**Neurosurgical robot arm on a cart: product brief**

**Who needs it**
- Neurosurgery departments that take biopsies and place electrodes through small holes in the skull.
- The surgeon drills by hand. A six-axis arm with a force sensor holds the instrument guide on the planned line. The cart also carries the planning screen.
- We build about 40 a year, to order for single hospitals. It is a premium product: accuracy and safety come before cost.

**Performance**
- Instrument tip within 1 mm of the planned target.
- Guide reaches 750 mm from the arm's vertical axis, at head heights of 900 to 1,100 mm.
- Payload at the tool flange: 7 kg.
- Drill push along the guide: 100 N.
- The surgeon can lead the arm by hand. Near the patient the tool stays below 50 mm/s.

**Head**
- The hospital's skull clamp joins by a toothed face: 24 teeth, 54 mm outside, 36 mm inside, M12 centre screw. The head sits 400 mm above this joint.
- Loads at the head: 100 N weight, 100 N sideways.
- Head distance from the cart adjustable over at least 350 mm.

**Cart**
- Passes a 900 mm doorway; at most 1.3 m long without the arm; at most 350 kg.
- Takes a 500 N push on its handle.
- Doesn't tip with the loaded arm stretched any way.

**Power and safety**
- 230 V, 2,000 W at most, IEC 60320 C14 inlet.
- At least 15 minutes of work after a mains failure.
- If the controller fails, the arm stays up and staff can move it off the patient.
- IEC 60601-1; guide and head clamp insulated from earth.

**Environment and interfaces**
- Wiped with disinfectant, splashed with saline, used under a sterile drape.
- Tool flange ISO 9409-1-31.5-4-M5; screen on VESA 100.

The designer's answer:

## What the skull and the drill ask for

One millimetre at the target is the hard requirement. One arc-minute of error at the vertical axis already moves a guide 891 mm out by 0.26 mm. The path from skull to guide must therefore be short, stiff and free of backlash.

The drill's 100 N acts across the tool axis, 202 mm from the last bending joint. The head adds 100 N × 0.4 m = 40 N m of twist to whatever holds its clamp.

## One stiff loop from skull to guide

| Choice | Taken | Alternative, and why it loses |
|---|---|---|
| Head clamp | On a beam under the arm's own mounting plate | On the operating table: if one castor sinks 1 mm over a 410 mm track, the cart leans 2.2 mm at 900 mm height |
| Arm's seat | 20 mm steel plate, screwed to the frame over shims, its seat and pin holes cut in one set-up | Welded in: the weld would pull the seat out of flat |
| Large drives | Motor beside the joint, with a belt | Motor on the axis: its solid shaft blocks the harness at J1, and at J2 its 148 mm body would stand out of the shoulder's side |
| Links | Hollow castings | Milled from solid: the upper arm and its cheek need a billet of over 30 kg |

Both links measure 340 mm along their length; with the elbow's 20 mm offset they stretch to 681 mm. With the guide upright and its mouth at 900 mm height, 80 mm below the wrist, the reach is 30 + √(681² − 172²) + 202 = 891 mm.

## Six joints with the harness through the middle

Strain wave reducers have almost no backlash, and each brings its own crossed roller bearing. J1, J2, J3 and J5 are belt-driven; J4 and J6 are coaxial. Every motor has a spring-applied brake.

The "push" column takes 100 N plus a 2 kg tool at the worst pose. The moving masses are estimates: 9, 7, 4.5 and 1.5 kg at 0.17, 0.40, 0.60 and 0.70 m from J2.

| Axis | Motor, total ratio | Rated / peak, N m | 7 kg at guide, N m | Push, N m |
|---|---|---|---|---|
| J1 | 750 W, 98 | 153 / 250 | 0 | 91 |
| J2 | 600 W, 116 | 153 / 330 | 140 | 185 |
| J3 | 400 W, 95 | 82 / 150 | 58 | 86 |
| J4 | 150 W, 81 | 27 / 56 | 14 | 24 |
| J5 | 100 W, 81 | 18 / 43 | 14 | 24 |
| J6 | 80 W, 51 | 7 / 23 | 0 | 0 |

By these estimates all axes carry the payload at their rating, J2 by only 8%. J6 allows it to sit 100 mm off the axis. The drill push exceeds the rating of J2, J3 and J5 at full stretch, but stays under every peak. Larger drives would thicken the arm; how long these bear the push must be worked out, and larger ones fitted if that is too short.

J2 and J3 run in the reducer's bearing on one side and a 6908 ball bearing on the other. J1 has only its reducer's bearing: about 195 N m over a 112 mm race is 1.7 kN.

The right cheeks of shoulder and upper arm are separate castings, so the next link slides in sideways with its reducer fitted. The hard stops of J2, J3 and J5 are pins that meet urethane buffers. At J2, 330 N m / 58 mm = 5.7 kN, or 40 MPa on a 16 × 9 mm face. Whether the urethane bears that is still to be calculated; if not, the pin needs a larger face.

## Guide, force sensor and insulation

The guide barrel is bored after welding, from the holder's face and dowel holes, so every guide shares one line. The sleeve's H7/f6 fit leaves up to 0.045 mm of play over 39 mm, or 0.24 mm at 210 mm, which is 150 mm past the sleeve's mouth. An M6 screw presses the sleeve to one side.

The sleeve's mouth stands 80 mm from the tool's axis. With the guide pointing straight outward, the barrel gets only about 690 mm from the arm's vertical axis. A sleeve that ended 2 mm past the barrel would stop near 710 mm, 40 mm short; this one reaches 690 + 80 = 770 mm. A side force of 20 N at the mouth bends its free 60 mm by 0.006 mm. The price is drill length: 111 mm of each drill lies inside the guide.

The sensor carries the tool on three gauged spokes, and is rated at 400 N and 15 N m. The drill push gives 100 N × 95 mm = 9.5 N m.

A laminate plate separates sensor and guide. No screw or pin joins the metal on its two sides, and 3 mm of air remains from the coupling's screw tips to the sensor's cap. Steel sleeves and flanged inserts keep screw preload out of the laminate.

## Head support beam

A 60 × 60 × 5 mm steel tube slides 400 mm on two rails with four carriages. A pin bars it every 50 mm. A knob then forces the pin's cone into a countersink, which removes the play.

Fully out, the beam overhangs its front carriages by 456 mm. The 40 N m twists it 0.00027 rad, which is 0.11 mm at the head. The head's weight bends it 0.04 mm. Two 6 mm dowels, 34 mm apart, take the twist at 1.2 kN each, or 42 MPa.

Two bent 8 mm hangers carry the guide block from the reference plate. Laminate pads and bushes insulate them: 1.9 mm of solid wall and 8 mm of surface.

## A cart that rolls, then stands

Four 120 kg castors suit the mass limit: 350 kg on three wheels is 117 kg each. That is an even share; the heaviest wheel's load isn't worked out yet, and may ask for stronger castors. Two pedal floor locks stand under the arm.

With arm, payload and drill push stretched sideways, 176 N m tips the cart over wheels trailed inward to 167 mm. With the push level at 1,100 mm height instead of downward, and the head's 100 N sideways at 885 mm, it is 300 N m. The other 231 kg restores 378 N m. Forwards, with a head on the beam, it is 248 N m with the push downward, some 20 N m more from the beam itself, and about 120 N m more if the same level forces act forwards, against 460 N m from floor plate, transformer and battery unit alone.

A 6 mm plate leads the handle's push into the rear posts at about 20 MPa. A 70 mm strip of the 1.5 mm rear panel alone would see about 330 MPa and bend.

## Materials and processes at 40 a year

| Pieces | Material | Process, and what it asks |
|---|---|---|
| Base, links, cheeks, wrist | A356 | Sand-cast; 2 mm stock on fitting faces, then milled and painted |
| Arm covers, cable clamp | PA12 | Laser-sintered, painted; no tooling |
| Nose, deck, side shells | ABS | Vacuum formed; 1.5° draft on the turret, 3° in the beam's recess |
| Frame, beam | S235 | Sawn tube and laser-cut plate, welded |
| Reference plate | S235 | Laser-cut, drilled, seat milled |
| Forearm hub, sensor body | 7075-T6 | Milled; turned and milled |
| Journals, lock pin | C45 | Turned |
| Tool flange, coupling, guide | Stainless 304 | Turned or milled, passivated |
| Head link, end plate | Stainless 316 | Milled, passivated; resists saline |
| Insulating plate, pads, bushes | Phenolic laminate | Turned or sawn, drilled |
| Hangers | S235 | Laser-cut, bent, zinc plated |

Motors, reducers, bearings, belts, rails, castors, monitor arm and electrical units are bought.

## Supply, stops and cables

Mains passes an isolation transformer and a 2 kVA battery unit. Stop buttons act through two relays on the safety board; the controller cuts servo power only when the brakes hold. A key switch and a shrouded button lift one brake at a time without the controller.

The harness runs through the hollow joints, with separate plugs for motor power and signals. At the ends of J4 its twist is estimated at 1,210° per metre, against 1,250° that the screened pairs bear, so it is a wear part; if its tested life is short, J4's range must shrink. The sensor's cable runs outside. It limits J4 and J6 together to 310°, and bends too tightly at the clamp with J3 beyond about −65°, where the controller must stop J3; the model still lets it run to −120°.

## Building and servicing it

1. Weld and coat the frame, then shim the reference plate and fit the head support.
2. Fit the electrical units.
3. Build the arm aside, from its base outward: reducer and link, journal, cheek with motor, belt. Draw the harness in link by link.
4. Plug in the harness, set the zeros with gauge pins, close the covers, then lower the arm onto its two pins and bolt it down.
5. Fit sensor and guide, then shells and monitor. The shells carry no arm load.

The J1 belt is changed through a hatch under the reference plate. The encoders' backup cells sit behind a small door.

## Check against the brief

- **1 mm at the target:** to be tested on a phantom, once the errors of arm, guide and head support under load are added up. Drills need inner sleeves in the guide's 10 mm bore, and their play comes on top.
- **Reach:** met at the sleeve's mouth: 891 mm with the guide upright, at the worse height, and about 770 mm with the guide pointing straight outward, which leaves the elbow a bend at 750 mm. Missed with the guide pointing straight back at the arm, 690 − 80 = 610 mm: for such a line the beam must hold the head 150 mm nearer, which the hospital has yet to agree to. The guide's stiffness at the mouth is to be tested.
- **7 kg payload:** not shown yet: held still, J2 is at 140 of 153 N m by estimate. Links 16% heavier than estimated would use up that margin, so they are to be weighed, and lightened or J2's drive enlarged if need be.
- **100 N drill push:** within peak torque; longer holding on the brakes is to be tested.
- **Hand leading, under 50 mm/s:** controller functions, to be tested. The buffers aren't sized for a crash at full speed. The controller therefore has a safe speed limit, apart from its path control, that holds J1, J2, J3 and J5 below what their buffers can stop, with the arm's moving energy and the motors' peak torque both counted; this slows moves made clear of the patient. Its value for each axis must be set by tests on the buffers before release.
- **Head loads:** the beam and its dowels carry them; stiffness of the whole support is to be tested.
- **Head adjustment:** met, 400 mm in 50 mm steps, for 350 mm asked.
- **Doorway:** met, about 735 of 900 mm over the floor-lock treads, with arm and monitor turned along the cart.
- **Length:** met, about 1,150 of 1,300 mm with castors swung out.
- **Mass:** met by estimate, 255 to 276 of 350 kg; to be weighed.
- **Handle push, tipping:** met by the sums above, on estimated masses.
- **Power:** loads total about 1.7 kVA, behind a 2 kVA transformer; the battery unit's losses and charging come on top, so the 2,000 W limit is to be tested, and charging held back while the arm works if it is passed.
- **15 minutes on battery:** 200 Wh allows an 800 W average before losses; to be tested. Full load would last about 7 minutes; a guide held still draws less, but the average at work has to be calculated, and a larger battery fitted if it is too high.
- **Controller failure:** the brakes fall in and can be lifted one at a time, while a second person holds the arm; their holding torque is to be tested.
- **IEC 60601-1 and insulation:** to be tested.
- **Wiping and saline:** most seams are sealed and the head link is 316. The hub cover and elbow lid still need gaskets, and the beam's window, open when the beam is out, a wiper or bellows, and the lock lever's open slot a boot; then to be tested.
- **Sterile drape:** its passage between coupling and guide isn't in the model yet, and must leave their seat free of film.
- **Tool flange, clamp teeth, VESA 100, C14:** met as drawn: four M5 on 31.5 mm; 24 teeth, 54/36 mm, M12; a 100 mm square; a C14 inlet.
- **Cost:** not costed.

design.py (build123d, millimetres) builds the pieces and their assembly, and ends with product, the parts list, where each made piece names the folder of its shop programs. Its other words: bodies: what moves as one, the first standing still; joins: how the copies of a body hold; joints: a tree, each at 0 in the pose drawn; stops: copies that meet at the end of a range; loops: pins that close a linkage; couples: gears, screws, belts and cables; springs: their two ends; order: each copy with the way it comes from, and how far; show: about six seconds of the product at work; carries: the load of its use; yearly: how many are made in a year; spec: the ratings, loads, sizes and flows of such a product; drives: what moves each axis; tools: tool points with their payload; harnesses: wires and cables with their ends, holds and runs, cut to length. Part 1 of 6:

FILE: design.py
"""Neurosurgical robot: a six-axis arm with force sensor and instrument guide, on a cart with the planning screen."""
import math
from collections import defaultdict, namedtuple
from functools import cache, wraps

from build123d import *


def polar(r, angle):
    return r * math.cos(math.radians(angle)), r * math.sin(math.radians(angle))


def circle_of(pcd, count, first=0):
    return [polar(pcd / 2, first + 360 * k / count) for k in range(count)]


def corners(x, y):
    return [(-x, -y), (x, -y), (x, y), (-x, y)]


# ---------------------------------------------------------------- axes and pose
DECK_Z = 950                       # deck above the floor
BASE_H, J2_H, J2_AHEAD = 198, 197, 30
SEAM_Z = DECK_Z + 5                # underside of the shoulder's ring
MOUNT_Z = SEAM_Z - BASE_H          # the arm's mounting face
UPPER_ARM, ELBOW_OFFSET, FOREARM, FLANGE = 340, 20, 340, 80
J4_SEAM = 180                      # from the elbow axis
J5_Z = FOREARM - J4_SEAM
POSE = {"J1": -12.5, "J2": 49, "J3": 102, "J4": 0, "J5": -33, "J6": 45}
RANGE = {"J1": (-170, 170), "J2": (-100, 135), "J3": (-120, 153), "J4": (-270, 270), "J5": (-120, 120), "J6": (-360, 360)}

# Each link's frame: z along the link, y along its pitch axis, to the robot's left.
BASE = Pos(0, 0, MOUNT_Z) * Rot(0, 0, -90)
SHOULDER = BASE * Pos(0, 0, BASE_H) * Rot(0, 0, POSE["J1"])
UPPER = SHOULDER * Pos(J2_AHEAD, 0, J2_H) * Rot(0, POSE["J2"], 0)
ELBOW = UPPER * Pos(0, 0, UPPER_ARM) * Rot(0, POSE["J3"], 0)
FORE = ELBOW * Pos(-ELBOW_OFFSET, 0, J4_SEAM) * Rot(0, 0, POSE["J4"])
WRIST = FORE * Pos(0, 0, J5_Z) * Rot(0, POSE["J5"], 0)
TOOL = WRIST * Pos(0, 0, FLANGE) * Rot(0, 0, POSE["J6"])
CART = Location()

# ---------------------------------------------------------------- skin of the arm
# Rows along a link: z, x from, x to, y from, y to, fullness (0 an ellipse, 1 nearly square).
SHOULDER_ROWS = ((0, -103, 103, -103, 103, 0), (22, -103, 103, -104, 103, 0), (60, -96, 103, -113, 104, 0.1), (110, -72, 103, -121, 105, 0.36),
                 (160, -51, 105, -126, 106, 0.6), (J2_H, -46, 106, -127, 106, 0.66))
UPPER_ROWS = ((0, -66, 66, -72, 48, 0.8), (60, -76, 38, -69, 50, 0.9), (100, -78, 24, -69, 58, 0.9), (140, -81, 19, -81, 81, 0.9), (180, -84, 18, -96, 96, 0.8),
              (220, -83, 22, -99, 99, 0.75), (280, -73, 36, -99, 99, 0.7), (UPPER_ARM, -59, 59, -98, 98, 0.65))
ELBOW_ROWS = ((0, -68, 64, -50, 50, 0.95), (65, -68, 56, -50, 50, 0.88), (115, -69, 35, -50, 50, 0.82), (J4_SEAM + 1, -68, 28, -49, 49, 0.78))
FORE_ROWS = ((-1, -48, 48, -53, 53, 0.78), (30, -48, 48, -62, 62, 0.78), (85, -44, 44, -63, 63, 0.8), (J5_Z, -51, 51, -63, 63, 0.8))
J2_FORK, J3_FORK, J5_FORK = (-78, 54), (-53, 53), (-35, 35)      # inner faces of the cheeks
J2_BARREL_D, J3_BARREL_D, J5_BARREL_D, WRIST_NOSE_D = 152, 120, 96, 66
SADDLE_EDGE_R, WRIST_BLEND_R = 4, 6
# The gap of each fork seen along its axis: x, z, corner radius.
SADDLE = ((-150, 38, 0), (-58, 97, 30), (66, 97, 30), (150, 30, 0), (150, 320, 0), (-150, 320, 0))
J3_GAP = ((-130, 176, 0), (-19, 242.5, 25), (60, 150, 0), (110, 150, 0), (110, 450, 0), (-130, 450, 0))        # its rear slope lets the elbow run onto its buffer
J5_GAP = ((-80, 46, 0), (-16, 104, 14), (16, 104, 14), (80, 46, 0), (80, 250, 0), (-80, 250, 0))

# ---------------------------------------------------------------- skin of the cart
SHELL = 4                          # wall of the formed shells
BLUE_X, WHITE_DEPTH, WHITE_EDGE_R = 250, 54, 57
NOSE_Y, REAR_Y, REAR_LEAN = -200, 800, 4
SKIRT_Z = 150                      # lower edge of the shells
NOSE_R, NOSE_Z, SLOPE = 280, 580, 7.4          # the nose's arc, its centre's height, the rise behind it
CROWN = 9
TURRET_X, TURRET_Y, TURRET_EDGE_R, TURRET_FOOT_R, TURRET_DRAFT = 163, -168, 14, 30, 1.5
SPLIT_Y, SPLIT_GAP = 20, 0.75      # seam between nose and deck
SIDE_SEAL_Z, SIDE_SEAL_LIP = 235, 10                   # the seals of the side seams: their lower end and their lip
SIDE_SEAL_YS = (*range(45, 730, 57), 742, 754, 766, 778)
DECK_HOLE_R = 107
POCKET_X, POCKET_Z, POCKET_D = 149, 913, 20            # screw pockets in the turret
POCKET_BLOCK, POCKET_FRONT, POCKET_SEAT = 28, -80, -21        # the block behind each, its front end and its screw's seat
RECESS_W, RECESS_TOP, RECESS_BOTTOM, RECESS_Y = 126, 618, 295, -138     # at the nose's front, and its back wall
RECESS_RIM_R, RECESS_FLOOR_R, RECESS_DRAFT = 20, 6, 3

# ---------------------------------------------------------------- standard sizes
PITCH = {2.5: 0.45, 3: 0.5, 4: 0.7, 5: 0.8, 6: 1, 8: 1.25, 10: 1.5, 12: 1.75, 16: 2}
CLEAR = {2.5: 2.9, 3: 3.4, 4: 4.5, 5: 5.5, 6: 6.6, 8: 9, 10: 11, 16: 17}
HEAD = {2.5: 4.5, 3: 5.5, 4: 7, 5: 8.5, 6: 10, 8: 13, 10: 16}                  # ISO 4762
KEY = {2.5: 2, 3: 2.5, 4: 3, 5: 4, 6: 5, 8: 6, 10: 8}
SINK = {2.5: 5, 3: 6, 4: 8, 5: 9.5, 6: 11, 8: 14, 10: 20}                      # counterbores
WASHER = {3: (3.2, 7, 0.5), 4: (4.3, 9, 1.6), 5: (5.3, 10, 1)}                 # ISO 7089; M4 is twice as thick
BUTTON_HOLE, BUTTON_KEY = 22.3, (3.2, 24.1)            # IEC 60947-5-1: the hole; its key notch's width, and the size over hole and notch
RIVET_NUT = (7, 11)                                    # M5: its hole and its length
STOCK, LEAD_IN, SLIP, PRESS = 2, 0.5, 0.04, 0.02       # machining stock on castings; chamfer of seats; play of pilots; undersize of holes that grip m6 pins
BOND = 0.03                                            # play that retaining compound fills
RING_GRIP, RING_PLAY = 0.01, 0.03                      # each ball bearing has one ring lightly pressed (k5 on a shaft, M7 in a bore), and one that slides (G7, f6)

# ---------------------------------------------------------------- drives
Bearing = namedtuple("Bearing", "name bore outer width grams")
BEARING_6809, BEARING_6807, BEARING_688 = Bearing("6809", 45, 58, 7, 40), Bearing("6807", 35, 47, 7, 28), Bearing("688", 8, 16, 5, 4)        # two carry each belt-driven input shaft
Reducer = namedtuple("Reducer", "name size ratio outer small length flange flange_pcd face_pcd screw face_screw count face_count shaft bore bearing grams")
GEAR_32 = Reducer("32", 32, 80, 142, 115, 44, 16, 132, 100, 5, 5, 12, 16, 45, 32, BEARING_6809, (1200, 560, 600, 220, 660))
GEAR_25 = Reducer("25", 25, 80, 110, 90, 32, 12, 102, 77, 4, 4, 12, 16, 35, 20, BEARING_6807, (530, 235, 260, 130, 370))
GEAR_17 = Reducer("17", 17, 80, 80, 64, 26, 9, 74, 54, 3, 3, 12, 16, 24, 18, None, (250, 90, 110, 70, 85))
GEAR_FLAT = Reducer("20 flat", 20, 80, 82, 66, 19, 5, 76, 27, 3, 3, 6, 12, 8, 0, BEARING_688, (260, 30, 55, 80, 70))        # 24 N m rated, 51 peak
GEAR_14 = Reducer("14", 14, 50, 60, 47, 28.5, 5, 54, 30, 3, 2.5, 8, 8, 14, 8, None, (180, 14, 32, 42, 52))                    # full length, high torque: 7 N m rated, 23 peak
COLLAR, END_PLAY = 1, 0.2          # an input shaft's shoulders lie so far behind the faces of its reducer; its play between the bearings
Motor = namedtuple("Motor", "name side corner length pilot pcd screw shaft shaft_l bore outlets grams")        # outlets: z of the power and the signal socket, or of one gland with leads
MOTOR_750 = Motor("750 W", 80, 104, 118, 70, 90, 5, 19, 24, 0, (-82, -106), 3200)
MOTOR_600 = Motor("600 W", 60, 80, 148, 50, 70, 4, 14, 24, 0, (-108, -133), 2400)
MOTOR_400 = Motor("400 W", 60, 80, 112, 50, 70, 4, 14, 24, 0, (-82, -101), 1700)
MOTOR_150 = Motor("150 W", 42, 55, 88, 30, 46, 3, 18, 28, 14, (-77,), 700)
MOTOR_100 = Motor("100 W", 40, 53, 88, 30, 46, 3, 8, 19, 0, (-60, -79), 620)
MOTOR_80 = Motor("80 W", 38, 46, 74, 22, 36, 3, 8, 20, 0, (-36,), 480)
MOTOR_PLUGS = {"power": ("Micro-Fit 2x2", 7.4, 7.4, 6.2), "signal": ("JST PHD 8", 10.2, 5.4, 4.7)}        # 600 V for the phases and earth alone; brake and encoder apart; the room of each
GLAND = (9, 3)
KEYS = {19: (6, 18, 3.5, 4), 14: (5, 18, 3, 4), 8: (3, 8, 1.8, 10.5)}        # the servo motors' own parallel keys, by shaft: side, length, depth in the shaft, start above a motor's flange
Pulley = namedtuple("Pulley", "teeth pitch hub_d hub_l width bore")
PULLEY_32, PULLEY_26 = Pulley(32, 5, 0, 0, 11, 28), Pulley(26, 5, 0, 0, 11, 16)
PINION_26, PINION_22, PINION_24 = Pulley(26, 5, 34, 7, 11, 19), Pulley(22, 5, 28, 7, 11, 14), Pulley(24, 3, 0, 0, 7, 8)
PULLEY_RIM, SHAFT_FLAT, INPUT_NOSE = 1.5, 1, 9         # an input shaft reaches so far past its reducer, through the web
TOOTH, FLANK = {5: (1.14, 2.16, 1.6, 0.5), 3: (0.76, 1.28, 0.95, 0.3)}, 8        # HTD: pitch less outside diameter; depth, root radius and tip radius of the groove; its flare
WEB, CAST_WEB, PILOT = 10, 12, 2                       # wall that carries reducer and motor; depth of the reducer's pilot
HEAD_SEAT = WEB - 2.5                                  # the reducer's screws are sunk clear of the belt
Stage = namedtuple("Stage", "gear motor pulley pinion belt angle roll", defaults=[0])        # angle: of the motor, seen from the joint, off the link's -z; roll: of its flange, off square to the link
J1_STAGE = Stage(GEAR_32, MOTOR_750, PULLEY_32, PINION_26, 465, 0)
J2_STAGE = Stage(GEAR_32, MOTOR_600, PULLEY_32, PINION_22, 415, -11)
J3_STAGE = Stage(GEAR_25, MOTOR_400, PULLEY_26, PINION_22, 440, -11, 12)
J5_STAGE = Stage(GEAR_FLAT, MOTOR_100, PINION_24, PINION_24, 282, 8)
TENSION = 1                        # the motors shift so far each way
Support = namedtuple("Support", "name bore outer width grams pilot reach flange flange_t pcd screw count way")
BIG_SUPPORT = Support("6908", 40, 62, 12, 112, 46, 12, 72, 4, 60, 4, 4, 32)
SMALL_SUPPORT = Support("6805", 25, 37, 7, 22, 38, 8, 53, 3, 46, 3, 3, 20)
Stop = namedtuple("Stop", "pin pin_l r groove wall buffer zero_r")              # wall: of the cheek round the pin; buffer: degrees; zero_r: radius of the zeroing holes
STOPS = {"J2": Stop(16, 32, 58, 11, 20, 30, 40), "J3": Stop(12, 28, 47, 9, 18, 20, 40), "J5": Stop(8, 14, 33, 5.5, 10, 20, 33)}
# Each axis has a reamed hole in both its links; a gauge pin passes through the two at 0 degrees.
ZERO_PIN, J6_ZERO_PIN, J1_ZERO_Z, J4_ZERO_AT, J6_ZERO_Z = 4, 2, 112, (40, 22), 69.7
SEAL_W = {32: 10, 25: 8, 17: 8}    # shaft seals between a link's bore and its reducer's ground circular spline
FORK_PLAY, WRIST_PLAY, GASKET = 2, 1, 0.7              # gaps beside the barrels, and under the covers
GASKET_T = 1                                           # closed-cell foam as cut; it is squeezed 30%

# ---------------------------------------------------------------- arm base
BASE_HALF, BASE_BOLT, BASE_FOOT, BASE_DOWELS = 115, 100, 16, [(0, -104), (0, 104)]
BASE_D, BASE_BORE, BASE_TOP, BASE_WEB_Z = 204, 164, 186, 62
RIM_D, RIM_BORE, RIM_TOP, LEDGE_D, LEDGE_Z = 203, 196, BASE_H - 1.5, 211, 187.5        # the base's rim rises through the deck to the seam of J1; the deck's seal lies on its ledge
BOX_END, BOX_HALF = -272, 68
HOOD_X, HOOD_HALF, HOOD_TOP, HOOD_SCREWS = (-270, -114), 54, 185, [(x, y) for x in (-255, -135) for y in (-61, 61)]
SOCKET_AT, SOCKET_SCREWS, RELEASE_SOCKET_AT = (-228, 28), corners(17, 17), (-24, 22)
CELL_BOARD_AT, CELL_BOARD, CELL_BOARD_HOLES = (-234, -13), (63, 68), corners(27, 30)
CELL_YS, CELL_PEGS = (-17, 1), [(-23.25, 6), (23.25, -6)]        # two AA holders, and the holes under each
CABLE_SLOT, CABLE_SLOT_D = (-234, 35), 30
CELL_DOOR_AT, CELL_DOOR, CELL_DOOR_SCREWS = (-226, 127), (62, 86), [(0, -49), (0, 49)]
J1_STOP_R, J1_STUD_L, J1_TUBE, J4_TUBE = 90, 20, (25, 1.5, 99), (12, 0.5, 134)
TUBE_PROUD, BUSH_T, BUSH_SCREWS = 4, 3, circle_of(28, 2, 90)        # the J4 tube stands out of the forearm's root; flange of its bush on the motor

# ---------------------------------------------------------------- shoulder
NECK_D, NECK_Z = 154, BASE_WEB_Z - PILOT + GEAR_32.length - BASE_H
NECK_FLOOR = 17
CHEEK_Y, CHEEK_Z = -57, 27         # the right cheek is a piece of its own
CHEEK_BOLTS, CHEEK_DOWELS = [(73, 41), (73, 77), (-70, 41), (-62, 77)], [(71, 59), (-64, 59)]
SHOULDER_COVER_Y, SHOULDER_COVER_LEAN = -94, 4
SHOULDER_COVER_SCREWS = [(36, 255), (91, 191), (72, 106), (35, 47), (-31, 191), (-40, 106)]
HUB_COVER_Y, HUB_COVER_D, HUB_COVER_SCREWS = 86, 146, circle_of(120, 3, 30)
BLANK_AT, BLANK_Y, BLANK_D, BLANK_SCREWS = (-11, 41), -112, 24, [(-7.5, 0), (7.5, 0)]

# ---------------------------------------------------------------- upper arm and elbow
ARM_BOLTS, ARM_DOWELS = [(9, 87), (2, 122), (-62, 68), (-64, 112)], [(-12, 104), (-62, 90)]
ARM_COVER_Y, ARM_COVER_STEP = 82, 1
ARM_COVER_SCREWS = [(-33.5, 371.5), (-60, 284), (-72, 199), (45.5, 346), (19, 261), (6, 186)]
ARM_CREASES = ([(-76, 420, 0), (-35, 199, 200), (-36, 120, 0), (110, 120, 0), (110, 420, 0)], [(-110, 420, 0), (-28, 286, 150), (70, 180, 0), (110, 420, 0)])
ARM_SOCKET_AT = (-83, -42, 170)    # the sensor cable leaves the back of the upper arm
HUB_WALL = 16                      # wall that carries a support bearing
LID_Z, LID_Y, LID_SCREWS = -46, (-7, 34), [(-37, -13.5), (33, -13.5)]
CLAMP_X, CLAMP_Z, CLAMP_SCREWS, CLAMP_CABLE_Y = -69, 46, [(-13, 0), (13, 0)], -1
SENSOR_CABLE_D, CLAMP_GRIP, CLAMP_SKEW = 6, 0.5, 18        # the clamp's groove leads the cable across to the arm's left side
ARCH_L, LOOP_L, ARM_PLUG_TURN = 525, 935, 45               # the cable's free lengths before and after the clamp; its angled plug on the upper arm
ADAPTER_T = 5                      # plate between a coaxial motor and its reducer
J4_PILOT = 3                       # depth of the forearm's pilot
J4_FACE_Z = J4_SEAM + 1 + J4_PILOT

# ---------------------------------------------------------------- forearm and wrist
FORE_COVER_Y, FORE_ROOT, FORE_WEB_Y = 45, 23, -38
FORE_COVER_SCREWS = [(-38, 11), (38, 11), (-41, 124), (41, 124), (0, 206)]
FORE_COVER_STEP, FORE_CREASE = 1.5, [(-52, -9, 0), (52, -9, 0), (33, 122, 26), (-33, 122, 26)]
# The forearm's root fits over a square hub on the J4 reducer, and is screwed to it from both sides, under the covers
ROLL_HUB, ROLL_HUB_R, ROLL_HUB_TOP, ROLL_HUB_SEAT, ROLL_HUB_WAY = (70, 74), 6.5, 18, 12, 54        # its size and corners; z of its end and of the reducer's screw heads; the opening over it
ROLL_HUB_SCREWS, ROLL_HUB_SCREW_Z, ROLL_HUB_SINK = [(-24, 0), (24, 0)], 11, 2
TAG, TAG_Z, TAG_Y = (28, 7), 7, -3                     # sunk oval beside the port plate
PORT_PLATE, PORT_Z, PORT_Y, PORTS = (54, 24), 25, 7, [(-12, -5), (-4, 5), (4, -5), (12, 5)]
PORT_SCREWS, CAP_Z, CAP_Y, CAP_SCREWS, TOP_X = [(-22, 0), (22, 0)], 55, 11, corners(11, 11)[::2], -46
J5_FACE_Y, J5_BELT_Y, WRIST_WALL_Y = -27.5, -48.5, -23.5
J5_RELIEF = (13, 1)                # in the wrist's wall, clear of the reducer's input shaft and inner ring: diameter and depth
J6_FACE_Z, NOSE_END_Z = 70, 72
NOSE_SCREW_Z = 54                  # four screws round the wrist's nose close the grease holes of J6
LEAD_WAY_W, LEAD_WAY_Y, LEAD_WAY_Z = 14, 28.5, 15      # a groove in the wrist's throat leaves the J6 motor's leads 6.5 mm over its gland as it goes in
FLANGE_D, FLANGE_RECESS, FLANGE_PCD = 40, 20, 31.5                              # ISO 9409-1-31.5-4-M5
FACE_PINS = {GEAR_14: [polar(GEAR_14.face_pcd / 2, 90)], GEAR_17: [polar(GEAR_17.face_pcd / 2, 45)]}        # clock tool flange and forearm

# ---------------------------------------------------------------- sensor and guide
SENSOR_D, SENSOR_BORE, SENSOR_PCD, SENSOR_HUB, HUB_PCD = 88, 66, 77, 34, 21
SENSOR_Z = (11, 30, 40, 41, 50, 61, 72)        # faces of adapter, body, cap, hub, plate, coupling and holder
SPOKES, SPOKE_W, SPOKE_Z, SPOKE_END = 3, 5, 24, 28
BLADE_T, BLADE_ANGLE, BLADE_SLOT = 1.2, 28, 3.4        # a spoke ends on a thin blade, so that side force bends it too
GAUGE, GAUGE_R, GAUGE_PLUG_R = (4.5, 4), 21.5, 23      # at the spoke's root
BODY_PIN, HUB_PIN, PLATE_PIN, PLATE_SPIGOT = [polar(SENSOR_PCD / 2, 90)], [polar(13, 45)], [polar(36, 22.5)], 52        # clock and centre the stack
# No screw's preload passes through the sensor plate's laminate: steel sleeves and flanged inserts, bonded in, take it
HUB_DISC, HUB_SLEEVE = (35.5, 2), (5.3, 8, 5)          # diameter and thickness; bore, diameter and length
PLATE_INSERT, INSERT_FLANGE = (9, 5), (12, 1.5)        # diameter and length
CAP_SCREW_SEAT = 7                 # the screws that hold the sensor reach 2 d into the adapter
PLUG_ANGLE, PLUG_Z = 200, 19
SENSOR_BOARD_D, SENSOR_BOARD_HOLES = 62, circle_of(53, 3, 20)
COUPLING_PCD, THUMB_SPOTS, TOOL_PINS = 68, [(0, -33), (0, 33)], [(-33, 0), (33, 0)]
GUIDE_Z, GUIDE_D, GUIDE_L, SLEEVE_D, POST_D = 122, 34, 39, 14, 20
GUIDE_NOSE, GUIDE_NOSE_D, GUIDE_TAPER, GUIDE_BLEND_R = 27, 19, 16, 5        # the cone that carries the clamp screw: its end from the guide's line, its diameter there, its slope
SLEEVE_HEAD, SLEEVE_BORE, SLEEVE_SCREW, SLEEVE_KNOB = (25, 11), 10, 6, (19, 8)        # heads: diameter and height
GUIDE_MOUTH = 80                   # the sleeve's end from the tool's axis: so the guide reaches 750 mm when it points straight outward
TENON, TENON_R, TENON_L, MORTISE = (16, 12), 3.5, 6, 4        # the post's end clocks the barrel for welding

# ---------------------------------------------------------------- chassis
TUBE, TUBE_WALL, BEAM_WALL, REAR_POST_L = 40, 3, 5, 710
FLOOR_Z, FLOOR_T, FLOOR_HALF, FLOOR_Y = 165, 15, 246, (-182, 832)        # it ends level with the rear posts, whose welds are ground flush there; the rear panel laps its edge
FLOOR_TOP = FLOOR_Z + FLOOR_T
TABLE_T, TABLE_HALF, TABLE_Y, SEAT_DEPTH = 20, 230, (-122, 290), 1        # the arm's seat is milled so deep
TABLE_TOP = MOUNT_Z + SEAT_DEPTH
TABLE_Z = TABLE_TOP - TABLE_T
SHIM, PLUG_T = 1, 12               # shims are laminated, and peeled to the gap as measured
POST_SCREWS, HORN_SCREWS = corners(8, 8)[::2], corners(5.5, 5.5)[::2]
HATCH_Y, HATCH, HATCH_SCREWS = 82, (92, 246), corners(56, 100)        # under the J1 belt
POST_X, POST_YS, RAIL_Z, CROSS_YS, STUB_X = 200, (-90, 250), 620, (370, 710), 100
DECK_PLATE_T, DECK_PLATE_HALF, DECK_PLATE_Y, DECK_FORK = 6, 140, (122, 745), (87, 280)        # its fork reaches forward on both sides of the J1 motor
DECK_SCREWS = [(x, y) for x in (-115, 115) for y in (205, 510)]        # they lie under the mat
HORN, HORN_X = 30, 142
PANEL_T, PANEL_SCREW_ZS = 1.5, (50, 370)
CASTORS, FEET, FOOT_SCREWS = [(x, y) for x in (-205, 205) for y in (-145, 735)], [(-207, 40), (207, 40)], corners(22, 35)        # the floor locks stand under the arm
WHEEL_D, CASTOR_TRAIL, BRAKE_SWING, FOOT_LIFT = 125, 38, 20, 20
HOOK_YS, BRACKET_YS = (110, 310), (110, 650)
NOSE_FOOT_X, NOSE_FOOT_H, NOSE_FOOT_SCREWS = 110, 45, [(-35, -14), (-35, 14)]
BEAM, BEAM_Z, BEAM_Y, BEAM_TRAVEL, LOCK_PITCH = 60, 485, (-136, 480), 400, 50
RAIL_X, CARRIAGE_H, CARRIAGE_THREAD = BEAM / 2 - 0.5, 28, 5        # the rails' milled seats; size 15 carriages
GUIDE_Y, GUIDE_HALF, GUIDE_BOTTOM, CHANNEL_HALF = (-115, 55), 73, BEAM_Z - 70, RAIL_X + CARRIAGE_H + SHIM
CARRIAGE_YS, CARRIAGE_SCREWS, RAIL_Y, RAIL_SCREW_YS = (-80, 20), corners(13, 13), (-114, 474), range(-90, 470, 60)
HANGER_YS, HANGER_X, HANGER_Z, HANGER_T, HANGER_W, HANGER_END = (-60, 20), 114, GUIDE_BOTTOM + 18, 8, 140, 128
# The head support floats as the guide does: at least 8 mm of surface, 6 of air or 1.9 of solid laminate lie between it and earthed metal.
PAD_T, PAD_W, HANGER_HOLE, HANGER_COLLAR, WIDE_WASHER = 10, 36, 13, (26, 7), (8.4, 24, 2)        # ISO 7093
LOCK_Y, LOCK_TRAVEL, LOCK_SCREWS = -90, 10, [(-20, 0), (20, 0)]
LEVER_Y, LEVER_Z, LEVER, LEVER_SCREWS = 15, GUIDE_BOTTOM - 34, (203, 12, 6), [(0, 18), (0, 29)]        # the release lever's pivot; its length, height and thickness
LEVER_CRANK, LEVER_DROP = 115, 30                      # so far from its pivot the lever steps down, clear of the hand on the knob
KNOB_Z, KNOB_THREAD, KNOB_L, KNOB_TURNS, KNOB_OUT = GUIDE_BOTTOM - 12.5, 10, 70, 3, 14        # the screw that clamps the lock pin; the turns that free the pin, and that take it out
BEAM_OVERRUN = 0.5                 # the beam meets its stops so far past the first and the last lock hole
BEAM_ENDS = [-BEAM_OVERRUN, BEAM_TRAVEL + BEAM_OVERRUN]
STOP_YS = (GUIDE_Y[0] - HEAD[5] / 2 + BEAM_ENDS[0], GUIDE_Y[1] + HEAD[5] / 2 + BEAM_ENDS[1])
LINK_SCREWS, LINK_PINS = corners(36, 16), [(-17, 0), (17, 0)]
BEAM_WINDOW, LEVER_SLOT = (-51, 51, BEAM_Z - 38, BEAM_Z + 34), (-10, 10, LEVER_Z - LEVER_DROP - 2 * LOCK_TRAVEL - 5, LEVER_Z - LEVER_DROP + 12)        # in the recess's back wall
STAR_AT, STAR_D, STAR_BORE, STAR_TEETH, STAR_TIP = (0, 0), 54, 36, 24, 1        # starburst for the head clamp's arm; its flat tips stand so far over the pitch plane
Unit = namedtuple("Unit", "x y z size screw")          # an electrical unit: the middle of its underside, its size, the screws in its feet
SHELF_Z, SHELF_T, SHELF_Y, SHELF_SCREW_YS = RAIL_Z + TUBE / 2, 4, (400, 680), (420, 660)
CONTROLLER, TRANSFORMER = Unit(0, 50, FLOOR_TOP, (300, 357, 94), 6), Unit(-95, 480, FLOOR_TOP, (150, 280, 160), 6)
BATTERY_UNIT, COMPUTER = Unit(92, 470, FLOOR_TOP, (160, 360, 170), 6), Unit(105, 530, SHELF_Z + SHELF_T, (130, 190, 70), 4)
SUPPLY = Unit(-95, 465, SHELF_Z + SHELF_T, (110, 60, 36), 4)
STOP_BOARD_AT, STOP_BOARD, STOP_BOARD_HOLES = (-80, 600), (160, 110), corners(75, 50) + [(0, -50), (0, 50)]
FAN_AT, INLET_AT, PEDAL_AT, STOP_AT, RESET_AT = (0, 330), (110, 110), (-110, 110), (60, 600), (-20, 600)       # on the rear panel
SELECTOR_AT, RELEASE_AT, SYSTEM_AT = (158, 605), (158, 558), (-158, 600)        # on the rear panel
HANDLE_Z, HANDLE_X, HANDLE_D, HANDLE_R, HANDLE_OUT = 685, 150, 20, 40, 82
HANDLE_PLATE_T, HANDLE_SCREW_ZS = 6, (HANDLE_Z - 20, HANDLE_Z + 20)
EARTH_AT, PANEL_EARTH_AT, GROMMET_AT = (-120, 715), (40, 70), (-30, 665)

# ---------------------------------------------------------------- on the deck
MOUNT_AT, MOUNT_SCREWS, MOUNT_SPACER_D = (80, 578), circle_of(44, 3), 62
DECK_STOP_AT, DECK_STOP_WAY = (113, 150), 40        # the stop button at the arm's end of the cart, and the deck plate's hole that a socket passes to its nut
LEAD_DS, LEAD_SPOTS, ENTRY_H = (6, 6, 4), circle_of(18, 3, 60), 8        # the monitor's leads in their sealed entry
LINK_1, LINK_1_TURN, LINK_1_RISE = 215, -67, 156
LINK_2, LINK_2_TURN, LINK_2_LIFT, LINK_2_PIVOT, LINK_2_GAP = 300, 240, 25, (37, 57), 26
HEAD_REACH, PAN, TILT, TILT_RANGE = 35, 6, 11, (-5, 20)
MONITOR, VESA = (548, 342, 14), corners(50, 50)        # VESA 100
MAT_X, MAT_Y, MAT_T = (-236, 140), (178, 538), 3
KEYBOARD_AT, MOUSE_AT = (28, 312, -3), (-98, 440, -45)


# ================================================================ shapes used throughout
def at(frame, *point):
    return tuple((frame * Pos(*point)).position)


def way(frame, *direction):
    return tuple((frame * Pos(*direction)).position - frame.position)


def outline(points, plane=Plane.XY):
    """A face through corners (u, v, radius)."""
    spots, runs = [Vector(p[0], p[1]) for p in points], []
    for k, here in enumerate(spots):
        radius = points[k][2] if len(points[k]) > 2 else 0
        a, b = (spots[k - 1] - here).normalized(), (spots[(k + 1) % len(spots)] - here).normalized()
        half = math.radians(a.get_angle(b)) / 2
        leg = radius / math.tan(half)
        runs.append([here + a * leg, here + (a + b).normalized() * (radius / math.sin(half) - radius), here + b * leg] if radius else [here])
    edges = []
    for run, following in zip(runs, runs[1:] + runs[:1]):
        if len(run) == 3:
            edges.append(Edge.make_three_point_arc(*run))
        if (run[-1] - following[0]).length > 1e-6:
            edges.append(Edge.make_line(run[-1], following[0]))
    return Face(Wire(edges)).moved(plane.location)


def prism(points, axis, start, end):
    """An outline drawn out along an axis; its corners are (y, z), (x, z) or (x, y)."""
    plane, direction = {"x": (Plane.YZ.offset(start), (1, 0, 0)), "y": (Plane.XZ.offset(-start), (0, 1, 0)), "z": (Plane.XY.offset(start), (0, 0, 1))}[axis]
    return Solid.extrude(outline(points, plane), Vector(direction) * (end - start))


def block(x0, x1, y0, y1, z0, z1):
    return Solid.make_box(abs(x1 - x0), abs(y1 - y0), abs(z1 - z0), Plane((min(x0, x1), min(y0, y1), min(z0, z1))))


def rod(d, z0, z1, plane=Plane.XY, spot=(0, 0)):
    return Solid.make_cylinder(d / 2, abs(z1 - z0), Plane(plane.from_local_coords((*spot, min(z0, z1))), plane.x_dir, plane.z_dir))


def turned(profile, plane=Plane.XY):
    """A solid of revolution from corners (diameter, z)."""
    return Solid.revolve(outline([(p[0] / 2, *p[1:]) for p in profile], Plane.XZ), 360, Axis.Z).moved(plane.location)


def facing(normal, x=0, y=0, z=0):
    """The plane through a point that looks along an axis. On the y planes u is x; v is z looking to -y, and -z looking to +y."""
    direction = Vector(*[(normal[1] == a) * (1 if normal[0] == "+" else -1) for a in "xyz"])
    return Plane((x, y, z), (0, 1, 0) if normal[1] == "x" else (1, 0, 0), direction)


def quarters(z, x0, x1, y0, y1, fullness):
    """A link's section as four curves; the first two lie on its +x side."""
    k, m = 0.4142 + 0.5858 * fullness, 0.7761 + 0.2239 * fullness
    unit = ((1, 0), (1, k), (m, m), (k, 1), (0, 1))
    return [Edge.make_bezier(*[((x0 + x1 + sx * u * (x1 - x0)) / 2, (y0 + y1 + sy * v * (y1 - y0)) / 2, z) for u, v in unit[::sx * sy]])
            for sx, sy in ((1, -1), (1, 1), (-1, 1), (-1, -1))]


def row_at(rows, z):
    """The row at z, on curves that pass through the given rows and never overshoot them."""
    rates = [[(v - u) / (b[0] - a[0]) for u, v in zip(a, b)] for a, b in zip(rows, rows[1:])]
    level = [1] + [0] * (len(rows[0]) - 1)
    slopes = [level, *([2 * p * q / (p + q) if p * q > 0 else 0 for p, q in zip(a, b)] for a, b in zip(rates, rates[1:])), level]
    k = max([0] + [i for i, row in enumerate(rows[:-1]) if row[0] <= z])
    h = rows[k + 1][0] - rows[k][0]
    t = (z - rows[k][0]) / h
    return [(1 + 2 * t) * (1 - t) ** 2 * a + t * (1 - t) ** 2 * h * p + t * t * (3 - 2 * t) * b + t * t * (t - 1) * h * q
            for a, b, p, q in zip(rows[k], rows[k + 1], slopes[k], slopes[k + 1])]


@cache
def limb(rows, wall=0, barrel=-1):
    """A link's smooth body, lofted through its rows and closed round the joint at one end. With a wall: the room inside it."""
    first, last = rows[0][0], rows[-1][0]
    count, even = round((last - first) / 20), []
    for k in range(count + 1):
        z = first + (last - first) * k / count
        row, before, after = row_at(rows, z), row_at(rows, z - 0.5), row_at(rows, z + 0.5)
        even.append([z, *(row[i] + (wall if i % 2 else -wall) * math.hypot(1, after[i] - before[i]) for i in (1, 2, 3, 4)), row[5]])
    z, x0, x1 = even[barrel][:3]
    flanks = [f for f in Solid.make_loft([Wire(quarters(*row)) for row in even]).faces() if f.geom_type != GeomType.PLANE or abs(f.center().Z - z) > 1]
    axis = Axis(((x0 + x1) / 2, 0, z), (0, -1 if barrel else 1, 0))
    return Solid(Shell(flanks + [Face.revolve(edge, 180, axis) for edge in quarters(*even[barrel])[:2]])).fix()


def inset(points, by):
    """The corners of an anticlockwise outline moved inward, with their radii."""
    moved = []
    for before, here, after in zip(points[-1:] + points[:-1], points, points[1:] + points[:1]):
        a, b = (Vector(here[:2]) - Vector(before[:2])).normalized(), (Vector(after[:2]) - Vector(here[:2])).normalized()
        shift = Vector(-a.Y - b.Y, a.X + b.X) * (by / (1 + a.dot(b)))
        moved.append((here[0] + shift.X, here[1] + shift.Y, here[2] and here[2] - math.copysign(1, a.cross(b).Z) * by))
    return moved


@cache
def fork_gap(profile, fork, radius, floor=0, cheek=0):
    """The room between two cheeks, rounded into them; with floor and cheek, the outside of the walls round it."""
    gap = prism(inset(profile, -floor), "y", fork[0] - cheek, fork[1] + cheek)
    return gap.fillet(radius, [e for e in gap.edges() if e.bounding_box().size.Y < 1])


def tile(x0, x1, y0, y1, radius=0):
    return [(x0, y0, radius), (x1, y0, radius), (x1, y1, radius), (x0, y1, radius)]


def flipped(spots):
    """The same spots seen from the other side."""
    return [(u, -v) for u, v in spots]


def shifted(spots, by):
    return [(u + by[0], v + by[1]) for u, v in spots]


def behind(plane, by=0):
    """The plane that looks the other way."""
    return Plane(plane.origin - plane.z_dir * by, plane.x_dir, -plane.z_dir)


def disc(d, spot=(0, 0)):
    return Face(Wire.make_circle(d / 2, Plane((*spot, 0))))


def above(plane, region=None, depth=0, height=400):
    """All that lies over a region of a plane."""
    return Solid.extrude((region or disc(1200)).moved(plane.offset(-depth).location), plane.z_dir * (height + depth))


def cut(*solids):
    add(list(solids), mode=Mode.SUBTRACT)


def chamfered(profile):
    """Corners (diameter, z, chamfer) as plain corners."""
    plain = []
    for k, (d, z, *size) in enumerate(profile):
        for other in (profile[k - 1], profile[(k + 1) % len(profile)]) if size else (None,):
            toward = Vector((other[0] - d) / 2, other[1] - z).normalized() * size[0] if other else Vector()
            plain.append((d + 2 * toward.X, z + toward.Y))
    return plain


# ================================================================ features
# Each works on the part being built, and is kept in that piece's feature list.
Feature = namedtuple("Feature", "kind plane spots d depth more countersink", defaults=(None,) * 6)
FEATURES = [[]]
CENTRE = [(0, 0)]


def piece(build):
    """A piece is built once, and keeps its features."""
    @cache
    @wraps(build)
    def built():
        FEATURES.append([])
        part = build()
        built.features = FEATURES.pop()
        return part
    return built


def drill_body(d, depth, plane, spot, first=()):
    return turned([(0, 0.5), *(first or [(d, 0.5)]), (d, -depth), (0, -depth - 0.182 * d)], plane.shift_origin(plane.from_local_coords(spot)))


def hole_mouth(d, countersink):
    return [(countersink, 0.5), (countersink, 0), (d, (d - countersink) / 2)] if countersink else [(d, 0.5)]


def drill(plane, spots, d, depth, countersink=0):
    cut(*[drill_body(d, depth, plane, spot, hole_mouth(d, countersink)) for spot in spots])
    FEATURES[-1].append(Feature("drill", plane, spots, d, depth, countersink=countersink))


def tap(plane, spots, d, depth, pitch=None):
    pitch = pitch or PITCH[d]
    core = round(d - pitch + 0.001, 2 if d <= 3 else 1)
    cut(*[drill_body(core, depth + 3 * pitch, plane, spot, [(d, 0.5), (d, -depth), (core, -depth)]) for spot in spots])
    FEATURES[-1].append(Feature("tap", plane, spots, d, depth, (pitch, core)))


def ream(plane, spots, d, depth, countersink=0):
    core = round(d - (0.1 if d < 4.5 else 0.2 if d <= 13 else 0.5), 1)
    cut(*[drill_body(core, depth + 1, plane, spot, [*hole_mouth(d, countersink), (d, -depth), (core, -depth)]) for spot in spots])
    FEATURES[-1].append(Feature("ream", plane, spots, d, depth, core, countersink))


def sink(plane, spots, d, height):
    """Counterbores whose floor is the plane."""
    cut(*[rod(d, 0, height, plane, spot) for spot in spots])
    FEATURES[-1].append(Feature("sink", plane.offset(height), spots, d, height))


def screw_holes(plane, spots, size, depth, height=0):
    """Clearance holes for screws whose heads bear on the plane."""
    if height:
        sink(plane, spots, SINK[size], height)
    drill(plane, spots, CLEAR[size], depth)


def bore(plane, d, depth, spot=(0, 0), seat=False):
    """A flat-bottomed bore; a seat is fine-bored and has a lead-in."""
    mouth = [(d + 2 * LEAD_IN + 1, 0.5), (d, -LEAD_IN)] if seat else [(d, 0.5)]
    cut(turned([(0, 0.5), *mouth, (d, -depth), (0, -depth)], plane.shift_origin(plane.from_local_coords(spot))))
    FEATURES[-1].append(Feature("bore", plane, [spot], d, depth, seat))


def fine_bore(plane, d, depth):
    """Brings a drilled hole to size, on the machine's line rather than the hole's."""
    cut(rod(d, -depth, 0.5, plane))
    FEATURES[-1].append(Feature("fine_bore", plane, CENTRE, d, depth))


def pocket(plane, regions, height):
    """Pockets whose floor is the plane."""
    cut(*[above(plane, region, height=height) for region in regions])
    FEATURES[-1].append(Feature("pocket", plane.offset(height), depth=height, more=regions))


def bevel(plane, region, size=LEAD_IN, side=1):
    """Chamfers the edge round a region of the plane: a spigot's end, or with side -1 a mouth."""
    rim = region.outer_wire().moved(plane.location)
    chamfer([e for e in edges() if abs(plane.to_local_coords(e @ 0.5).Z) < 0.001 and rim.distance_to(e @ 0.5) < 0.001], size)
    FEATURES[-1].append(Feature("bevel", plane, depth=size, more=(region, side)))


def notch(plane, d, straight, wall):
    """A round-bottomed notch in the edge of a wall that stands under the plane's x axis."""
    cut(prism(tile(-d / 2, d / 2, -straight - d / 2, d, d / 2), "y", -2 * wall, 2 * wall).moved(plane.location))
    FEATURES[-1].append(Feature("notch", plane, CENTRE, d, straight, wall))


def face_off(plane, region=None):
    """Takes the stock off a cast face."""
    cut(above(plane, region, height=STOCK + 1))
    FEATURES[-1].append(Feature("face", plane.offset(STOCK), depth=STOCK, more=region))


def face_fork(plane, d, gap, way_in):
    """Takes the stock off both inner faces of a fork, through a bore in the near cheek; the plane is that cheek's inner face, looking into it."""
    bore(plane.offset(STOCK - gap), way_in - 2, STOCK)
    cut(rod(d, -gap, 0, plane))
    FEATURES[-1].append(Feature("fork", plane, CENTRE, d, gap, way_in))


def turn(profile):
    """Revolves corners (diameter, z, chamfer) about z."""
    revolve(outline([(d / 2, z) for d, z in chamfered(profile)], Plane.XZ), Axis.Z)
    FEATURES[-1].append(Feature("turn", more=chamfered(profile)))


def plate(shape, thickness, *holes):
    """A flat blank from z = 0 up; holes are faces, or pairs of a diameter and its spots."""
    windows = [w for hole in holes for w in ([disc(hole[0], spot) for spot in hole[1]] if isinstance(hole, tuple) else [hole])]
    blank = (shape - windows).face() if windows else shape
    extrude(blank, thickness, dir=(0, 0, 1))
    FEATURES[-1].append(Feature("plate", depth=thickness, more=blank))


def folded(path, thickness, width, radius):
    """A strip, bent at an inner radius along a middle line (x, z); it lies about y = 0."""
    line = [(*p, radius + thickness / 2) for p in path]
    ends = [(Vector(b) - Vector(a)).normalized() for a, b in (path[:2], path[-2:])]
    sides = [[(path[0][0] - ends[0].Y * by, path[0][1] + ends[0].X * by), *inset(line, by)[1:-1], (path[-1][0] - ends[1].Y * by, path[-1][1] + ends[1].X * by)]
             for by in (thickness / 2, -thickness / 2)]
    extrude(outline(sides[0] + sides[1][::-1], Plane.XZ), width / 2, both=True)
    FEATURES[-1].append(Feature("folded", d=width, depth=thickness, more=(path, radius)))


def box_tube(side, wall, length, mitres=(0, 0)):
    """A square tube from z = 0 up; a mitre raises that end's +x side."""
    extrude(outline(tile(-side / 2, side / 2, -side / 2, side / 2, 1.5 * wall), Plane.XY.offset(-side)), length + 2 * side)
    cut(prism(inset(tile(-side / 2, side / 2, -side / 2, side / 2, 1.5 * wall), wall), "z", -side, length + side),
        above(behind(Plane.XY.rotated((0, -mitres[0], 0)))), above(Plane(Pos(0, 0, length) * Rot(0, -mitres[1], 0))))
    FEATURES[-1].append(Feature("saw", depth=length, more=({"type": "box", "w": side, "h": side, "wall": wall, "r": 1.5 * wall}, mitres)))


def round_tube(d, wall, length):
    extrude((disc(d) - disc(d - 2 * wall)).face(), length, dir=(0, 0, 1))
    FEATURES[-1].append(Feature("saw", depth=length, more=({"type": "tube", "d": d, "wall": wall}, (0, 0))))


# ================================================================ where the drives sit
def pitch_d(pulley):
    return pulley.teeth * pulley.pitch / math.pi


def tip_d(pulley):
    return round(pitch_d(pulley) - TOOTH[pulley.pitch][0], 2)


def span(stage):
    """Distance of the pulleys that suits the belt's length."""
    big, small = pitch_d(stage.pulley), pitch_d(stage.pinion)
    straight = (stage.belt - math.pi * (big + small) / 2) / 4
    return round(straight + math.sqrt(straight ** 2 - (big - small) ** 2 / 8), 1)


def spun(plane, angle):
    return Plane(plane.location * Rot(0, 0, angle))


# A web's plane: on the joint's axis in the face that the motor bears on, z toward the belt, x toward the motor.
J1_WEB = spun(facing("-z", z=BASE_WEB_Z), 180)
J2_WEB = spun(facing("-y", J2_AHEAD, J2_FORK[0], J2_H), J2_STAGE.angle - 90)
J3_WEB = spun(facing("-y", 0, J3_FORK[0], UPPER_ARM), J3_STAGE.angle - 90)
J5_WEB = spun(facing("-y", 0, FORE_WEB_Y, J5_Z), J5_STAGE.angle - 90)
# The faces that the journals bear on, in the left cheeks, and the ends of the barrels opposite them.
J2_JOURNAL, J2_HUB = facing("+y", J2_AHEAD, J2_FORK[1] + WEB, J2_H), facing("+y", y=J2_FORK[1] - FORK_PLAY)
J3_JOURNAL, J3_HUB = facing("+y", 0, J3_FORK[1] + WEB, UPPER_ARM), facing("+y", y=J3_FORK[1] - FORK_PLAY)
J5_HUB = facing("+y", y=J5_FORK[1] - WRIST_PLAY)
J5_JOURNAL = facing("+y", 0, J5_HUB.origin.Y + SMALL_SUPPORT.reach, J5_Z)
J2_MOUTH, J3_MOUTH = facing("-y", y=J2_FORK[0] + FORK_PLAY), facing("-y", y=J3_FORK[0] + FORK_PLAY)
J4_SEAT = facing("+z", -ELBOW_OFFSET, 0, J4_FACE_Z - GEAR_17.length - ADAPTER_T)
J5_SEAT = facing("-y", 0, J5_FACE_Y - GEAR_FLAT.length + GEAR_FLAT.flange, J5_Z)
J6_SEAT = facing("+z", z=J6_FACE_Z - GEAR_14.length - ADAPTER_T)
NOSE_SCREW_FACES = [Plane((*spot, NOSE_SCREW_Z), (0, 0, 1), (*spot, 0)) for spot in circle_of(WRIST_NOSE_D, 4, 45)]
SHOULDER_RIM = Plane(facing("-y", y=SHOULDER_COVER_Y).location * Rot(SHOULDER_COVER_LEAN, 0, 0))
HUB_RIM = facing("+y", J2_AHEAD, HUB_COVER_Y, J2_H)
SOCKET_FACES = {"power": facing("+y", SOCKET_AT[0], BOX_HALF - STOCK, SOCKET_AT[1]), "signal": facing("-y", SOCKET_AT[0], STOCK - BOX_HALF, SOCKET_AT[1])}
RELEASE_FACE = facing("-x", BOX_END + STOCK, *RELEASE_SOCKET_AT)
CLAMP_GROOVE = Pos(CLAMP_CABLE_Y, 0) * Rot(0, 0, CLAMP_SKEW)
CLAMP_FACE, LID_FACE, ARM_SOCKET_FACE = facing("-x", CLAMP_X, 0, CLAMP_Z), facing("-z", z=LID_Z), facing("-x", *ARM_SOCKET_AT)
PORT_FACE, CAP_FACE = facing("-x", TOP_X, PORT_Y, PORT_Z), facing("-x", TOP_X, CAP_Y, CAP_Z)
BLANK_FACE, CELL_DOOR_FACE = facing("-y", BLANK_AT[0], BLANK_Y, BLANK_AT[1]), facing("-y", CELL_DOOR_AT[0], -HOOD_HALF, CELL_DOOR_AT[1])

# Cast bars with a horn that the harness is tied to: the bar's two ends, where the bundle lies and its way there
Tie = namedtuple("Tie", "frame start end at along")
TIES = {"socket": Tie(BASE, (-206, -11, 52), (-206, -11, 8), (-215, -2.5, 20), (1, 0, 0)),
        "base": Tie(BASE, (-66, -10, 52), (-66, -10, 4), (-75, -1.5, 12), (1, 0, 0)),
        "neck": Tie(SHOULDER, (10, -70, -32), (10, 70, -32), (1.5, 0, -23), (0, 0, 1)),
        "cheek": Tie(SHOULDER, (52, 60, 118), (52, 95, 118), (44, 80, 109), (0, 0, 1)),
        "waist": Tie(UPPER, (-74, 0, 84), (24, 0, 84), (-24, 8, 93), (0, 0, 1)),
        "arm": Tie(UPPER, (-21, 60, 272), (-21, 81, 272), (-14, 75, 263), (0, 0, 1)),
        "elbow": Tie(ELBOW, (-62, 7, -16), (58, 7, -16), (2, 14.5, -24), (0, 0, -1)),
        "roll": Tie(ELBOW, (-62, 7, -16), (58, 7, -16), (-ELBOW_OFFSET, 0, -24), (0, 0, 1)),
        "forearm": Tie(FORE, (-40, -19.2, 60), (-18, -19.2, 60), (-22, -12.4, 52), (0, 0, 1)),
        "wrist": Tie(FORE, (-40, 38, 80), (-18, 38, 80), (-22, 37.2, 70.8), (0, -1, -1))}


def tie_bars(frame):
    bars = {}
    for t in (t for t in TIES.values() if t.frame is frame):
        start, across, along = Vector(t.start), Vector(t.end) - Vector(t.start), Vector(t.along).normalized()
        root = start + (Vector(t.at) - start).project_to_line(across)
        horn = (Vector(t.at) - root).project_to_line(along)
        bars[t.start] = rod(7, 0, across.length, Plane(start, z_dir=across))
        bars[t.at] = rod(6, 0, horn.length + 6, Plane(root, z_dir=horn))
    return list(bars.values())


def motor_screws(stage):
    return shifted(circle_of(stage.motor.pcd, 4, 45 + stage.roll - stage.angle), (span(stage), 0))


def flange_screws(gear):
    return circle_of(gear.flange_pcd, gear.count, 180 / gear.count)


def face_screws(gear):
    if gear is GEAR_17:                                # 16 of 20 even places
        return [spot for k, spot in enumerate(circle_of(gear.face_pcd, 20, 9)) if k % 5 != 2]
    return circle_of(gear.face_pcd, gear.face_count, 180 / gear.face_count * (gear is GEAR_14))


def input_screws(gear):
    return circle_of((gear.shaft + gear.bore) / 2, 4)


def journal_screws(support):
    return circle_of(support.pcd, support.count, 90 + 180 / support.count)


def stop_spot(joint):
    return polar(STOPS[joint].r, 90)

def zero_spot(joint):
    """In the land between the ends of the stop's groove."""
    return polar(STOPS[joint].zero_r, 270 - sum(RANGE[joint]) / 2)


def stop_boss(plane, joint):
    return rod(STOPS[joint].pin + 14, 0, STOPS[joint].wall - WEB, plane, stop_spot(joint))


def stop_angles(joint):
    """Where the middles of the two buffers lie in the barrel's groove: the cheek's pin meets them one degree past the software limits."""
    stop = STOPS[joint]
    margin = 1 + math.degrees(math.asin(stop.pin / 2 / stop.r)) + stop.buffer / 2
    return 90 - RANGE[joint][1] - margin, 90 - RANGE[joint][0] + margin


def sector(r, width, first, last, corner):
    """A stretch of a ring between two angles, with round corners."""
    inner, outer = ([polar(r + side * width / 2, a) for a in (first, (first + last) / 2, last)] for side in (-1, 1))
    face = Face(Wire([Edge.make_three_point_arc(*outer), Edge.make_line(outer[2], inner[2]), Edge.make_three_point_arc(*inner[::-1]), Edge.make_line(inner[0], outer[0])]))
    return face.fillet_2d(corner, face.vertices())


def slot(spot, width):
    return outline(tile(spot[0] - width / 2 - TENSION, spot[0] + width / 2 + TENSION, spot[1] - width / 2, spot[1] + width / 2, width / 2))


def cored(web, stage):
    return [rod(stage.gear.bearing.outer - 4 - 2 * STOCK, -5, 20, web), rod(stage.motor.pilot - 2, -5, 20, web, (span(stage), 0))]


def motor_seat(web, stage, wall, left, height):
    """Wide holes for the pilot and the four screws, whose washers lie in sunk slots: the motor shifts to tension its belt."""
    size = stage.motor.screw
    bore(web.offset(wall), stage.motor.pilot + 2 * TENSION, wall + 1, (span(stage), 0))
    pocket(web.offset(left), [slot(spot, WASHER[size][1] + 1.5) for spot in motor_screws(stage)], height)
    drill(web.offset(left), motor_screws(stage), size + 2 * TENSION, left + 1)


def belt_side(web, stage, height, rim=CAST_WEB):
    gear = stage.gear
    bore(web.offset(rim), gear.face_pcd + SINK[gear.screw], rim - WEB)
    bore(web.offset(WEB), gear.bearing.outer - 4, WEB)
    screw_holes(web.offset(HEAD_SEAT), face_screws(gear), gear.screw, HEAD_SEAT, WEB - HEAD_SEAT)
    motor_seat(web, stage, CAST_WEB, 6, height)


def gear_depth(gear):
    return gear.length - PILOT - FORK_PLAY


def gear_side(web, gear):
    """In the floor of the reducer's pilot, the seat of the input shaft's front bearing."""
    bore(behind(web, -PILOT), gear.bearing.outer + RING_PLAY, gear.bearing.width - COLLAR, seat=True)


def gear_core(mouth, gear):
    depth, bearing = gear_depth(gear), gear.bearing
    return [rod(gear.outer - 2 * STOCK, 5, STOCK - depth, mouth), rod(bearing.outer - 2 * STOCK, 5, -depth - 15, mouth), rod(gear.flange_pcd - 14, -depth - bearing.width - 5, -depth - 20, mouth)]


def gear_floor(floor, gear):
    """Under the reducer's flange: its threads, a relief for the flexspline, and the seat of the input shaft's rear bearing."""
    bore(floor, gear.flange_pcd - 14, COLLAR)
    bore(floor.offset(-COLLAR), gear.bearing.outer + RING_PLAY, gear.bearing.width + END_PLAY, seat=True)
    tap(floor, flange_screws(gear), gear.screw, 2 * gear.screw + 1.5)


def gear_seat(mouth, gear):
    face_off(mouth, disc(gear.outer + 40))
    bore(mouth, gear.outer, gear_depth(gear), seat=True)
    gear_floor(mouth.offset(-gear_depth(gear)), gear)


def support_seat(hub, support, joint, zero_depth=ZERO_PIN):
    """The seat of the support bearing, and round it the groove of the hard stop."""
    stop, (first, last) = STOPS[joint], stop_angles(joint)
    face_off(hub, disc(J2_BARREL_D + 23))
    bore(hub, support.outer - RING_GRIP, support.width, seat=True)
    pocket(hub.offset(-stop.groove), [sector(stop.r, stop.pin + 2, first - stop.buffer / 2, last + stop.buffer / 2, 3.5)], stop.groove)
    ream(hub, [zero_spot(joint)], ZERO_PIN, zero_depth)


def journal_seat(plane, support, joint, sunk, lip=0):
    bore(plane.offset(sunk), support.flange + 2, sunk)
    bore(plane, support.pilot, support.reach, seat=True)
    tap(plane, journal_screws(support), support.screw, support.reach + 0.5)
    ream(plane.offset(sunk), [stop_spot(joint)], STOPS[joint].pin - PRESS, support.reach + sunk)
    ream(plane.offset(lip or sunk), [zero_spot(joint)], ZERO_PIN, support.reach + (lip or sunk))


def bosses(plane, spots, d, z0, z1):
    return [rod(d, z0, z1, plane, spot) for spot in spots]


def lipped(room, rim):
    """The room under a cover's rim, with a lip 4 thick round its mouth."""
    mouth = (room & disc(1200).moved(rim.location)).face().moved(rim.location.inverse())
    return (room - above(rim.offset(-4))) + above(rim, mouth, 4, STOCK + 1)


def cover(outside, room, rim, spots, size, gap=GASKET):
    """The skin over a rim, hollow but for the bosses of its sunk screws; their feet reach through the gasket and set its squeeze."""
    add(outside & above(rim.offset(gap)))
    cut(room - bosses(rim, spots, SINK[size] + (4 if gap else 3), -5, 60))
    if gap:
        add(bosses(rim, spots, SINK[size], 0, 2 * gap))
    cut(*bosses(rim, spots, SINK[size], 3, 60))
    cut(*bosses(rim, spots, CLEAR[size], -1, 4))


def gasket(lid, rim):
    """Cut to the cover's seat."""
    seat = max((f for f in lid.faces().filter_by(rim) if abs(rim.to_local_coords(f.center()).Z - GASKET) < 0.01), key=lambda f: f.area)
    with BuildPart() as part:
        plate(seat.moved(rim.offset(GASKET).location.inverse()), GASKET_T)
    return part.part


# ================================================================ base
@cache
def base_casting():
    shelf = BASE_WEB_Z + STOCK
    with BuildPart() as part:
        add(turned([(0, -STOCK), (BASE_D, -STOCK), (BASE_D, LEDGE_Z - 14), (LEDGE_D, LEDGE_Z - 4), (LEDGE_D, RIM_TOP + STOCK), (0, RIM_TOP + STOCK)]))
        cut(above(facing("-x", -BASE_D / 2 - 0.2)))        # a flat on the ledge passes the cutter's holder on its way to the motor's seat
        add(prism(tile(-BASE_HALF, BASE_HALF, -BASE_HALF, BASE_HALF, 15), "z", -STOCK, BASE_FOOT + STOCK))
        add(prism(tile(BOX_END, 0, -BOX_HALF, BOX_HALF, 12), "z", -STOCK, shelf))
        cut(turned([(0, shelf), (BASE_BORE, shelf, 5), (BASE_BORE, BASE_H), (0, BASE_H)]))
        cut(turned([(0, -5), (BASE_BORE, -5), (BASE_BORE, BASE_WEB_Z - CAST_WEB, 5), (0, BASE_WEB_Z - CAST_WEB)]))
        cut(prism(tile(BOX_END + 11, -40, 12 - BOX_HALF, BOX_HALF - 12, 6), "z", -5, BASE_WEB_Z - CAST_WEB))
        cut(*cored(J1_WEB, J1_STAGE), rod(CABLE_SLOT_D, 40, 70, spot=CABLE_SLOT))
        add(tie_bars(BASE))
    return part.part


@piece
def make_base():
    casting, shelf, top = base_casting(), facing("+z", z=BASE_WEB_Z + STOCK), facing("+z", z=BASE_TOP)
    half, middle = MOTOR_750.side / 2 + 2, -span(J1_STAGE)
    with BuildPart() as part:
        add(casting)
        face_off(facing("-z"))
        belt_side(J1_WEB, J1_STAGE, 7)
        ream(facing("-z"), BASE_DOWELS, 8.02, 10)
        face_off(facing("+z", z=RIM_TOP))
        bore(facing("+z", z=RIM_TOP), RIM_BORE, RIM_TOP - BASE_TOP)
        pocket(facing("+z", z=LEDGE_Z), [(disc(LEDGE_D + 50) - disc(RIM_D)).face()], RIM_TOP - LEDGE_Z)
        bore(shelf, GEAR_32.small, STOCK + PILOT, seat=True)
        gear_side(J1_WEB, GEAR_32)
        pocket(shelf.offset(-STOCK), [outline(tile(middle - half, middle + half, -half, half, 11))], STOCK)
        screw_holes(facing("+z", z=BASE_FOOT), corners(BASE_BOLT, BASE_BOLT), 10, BASE_FOOT + 1, STOCK)
        tap(top, [(-J1_STOP_R, 0)], 8, J1_STUD_L + 3)
        tap(shelf, HOOD_SCREWS, 4, 9)
        tap(shelf, shifted(CELL_BOARD_HOLES, CELL_BOARD_AT), 3, 8)
        for face in SOCKET_FACES.values():
            pocket(face, [outline(tile(-23, 23, -23, 23, 5.5))], STOCK)
            bore(face, 34, 12)
            tap(face, SOCKET_SCREWS, 3, 7)
        sink(RELEASE_FACE, CENTRE, 24, STOCK)
        tap(RELEASE_FACE, CENTRE, 16, 13, 1.5)
        ream(facing("+y", y=BASE_D / 2, z=J1_ZERO_Z), CENTRE, ZERO_PIN, (BASE_D - BASE_BORE) / 2 + 1)
    return part.part
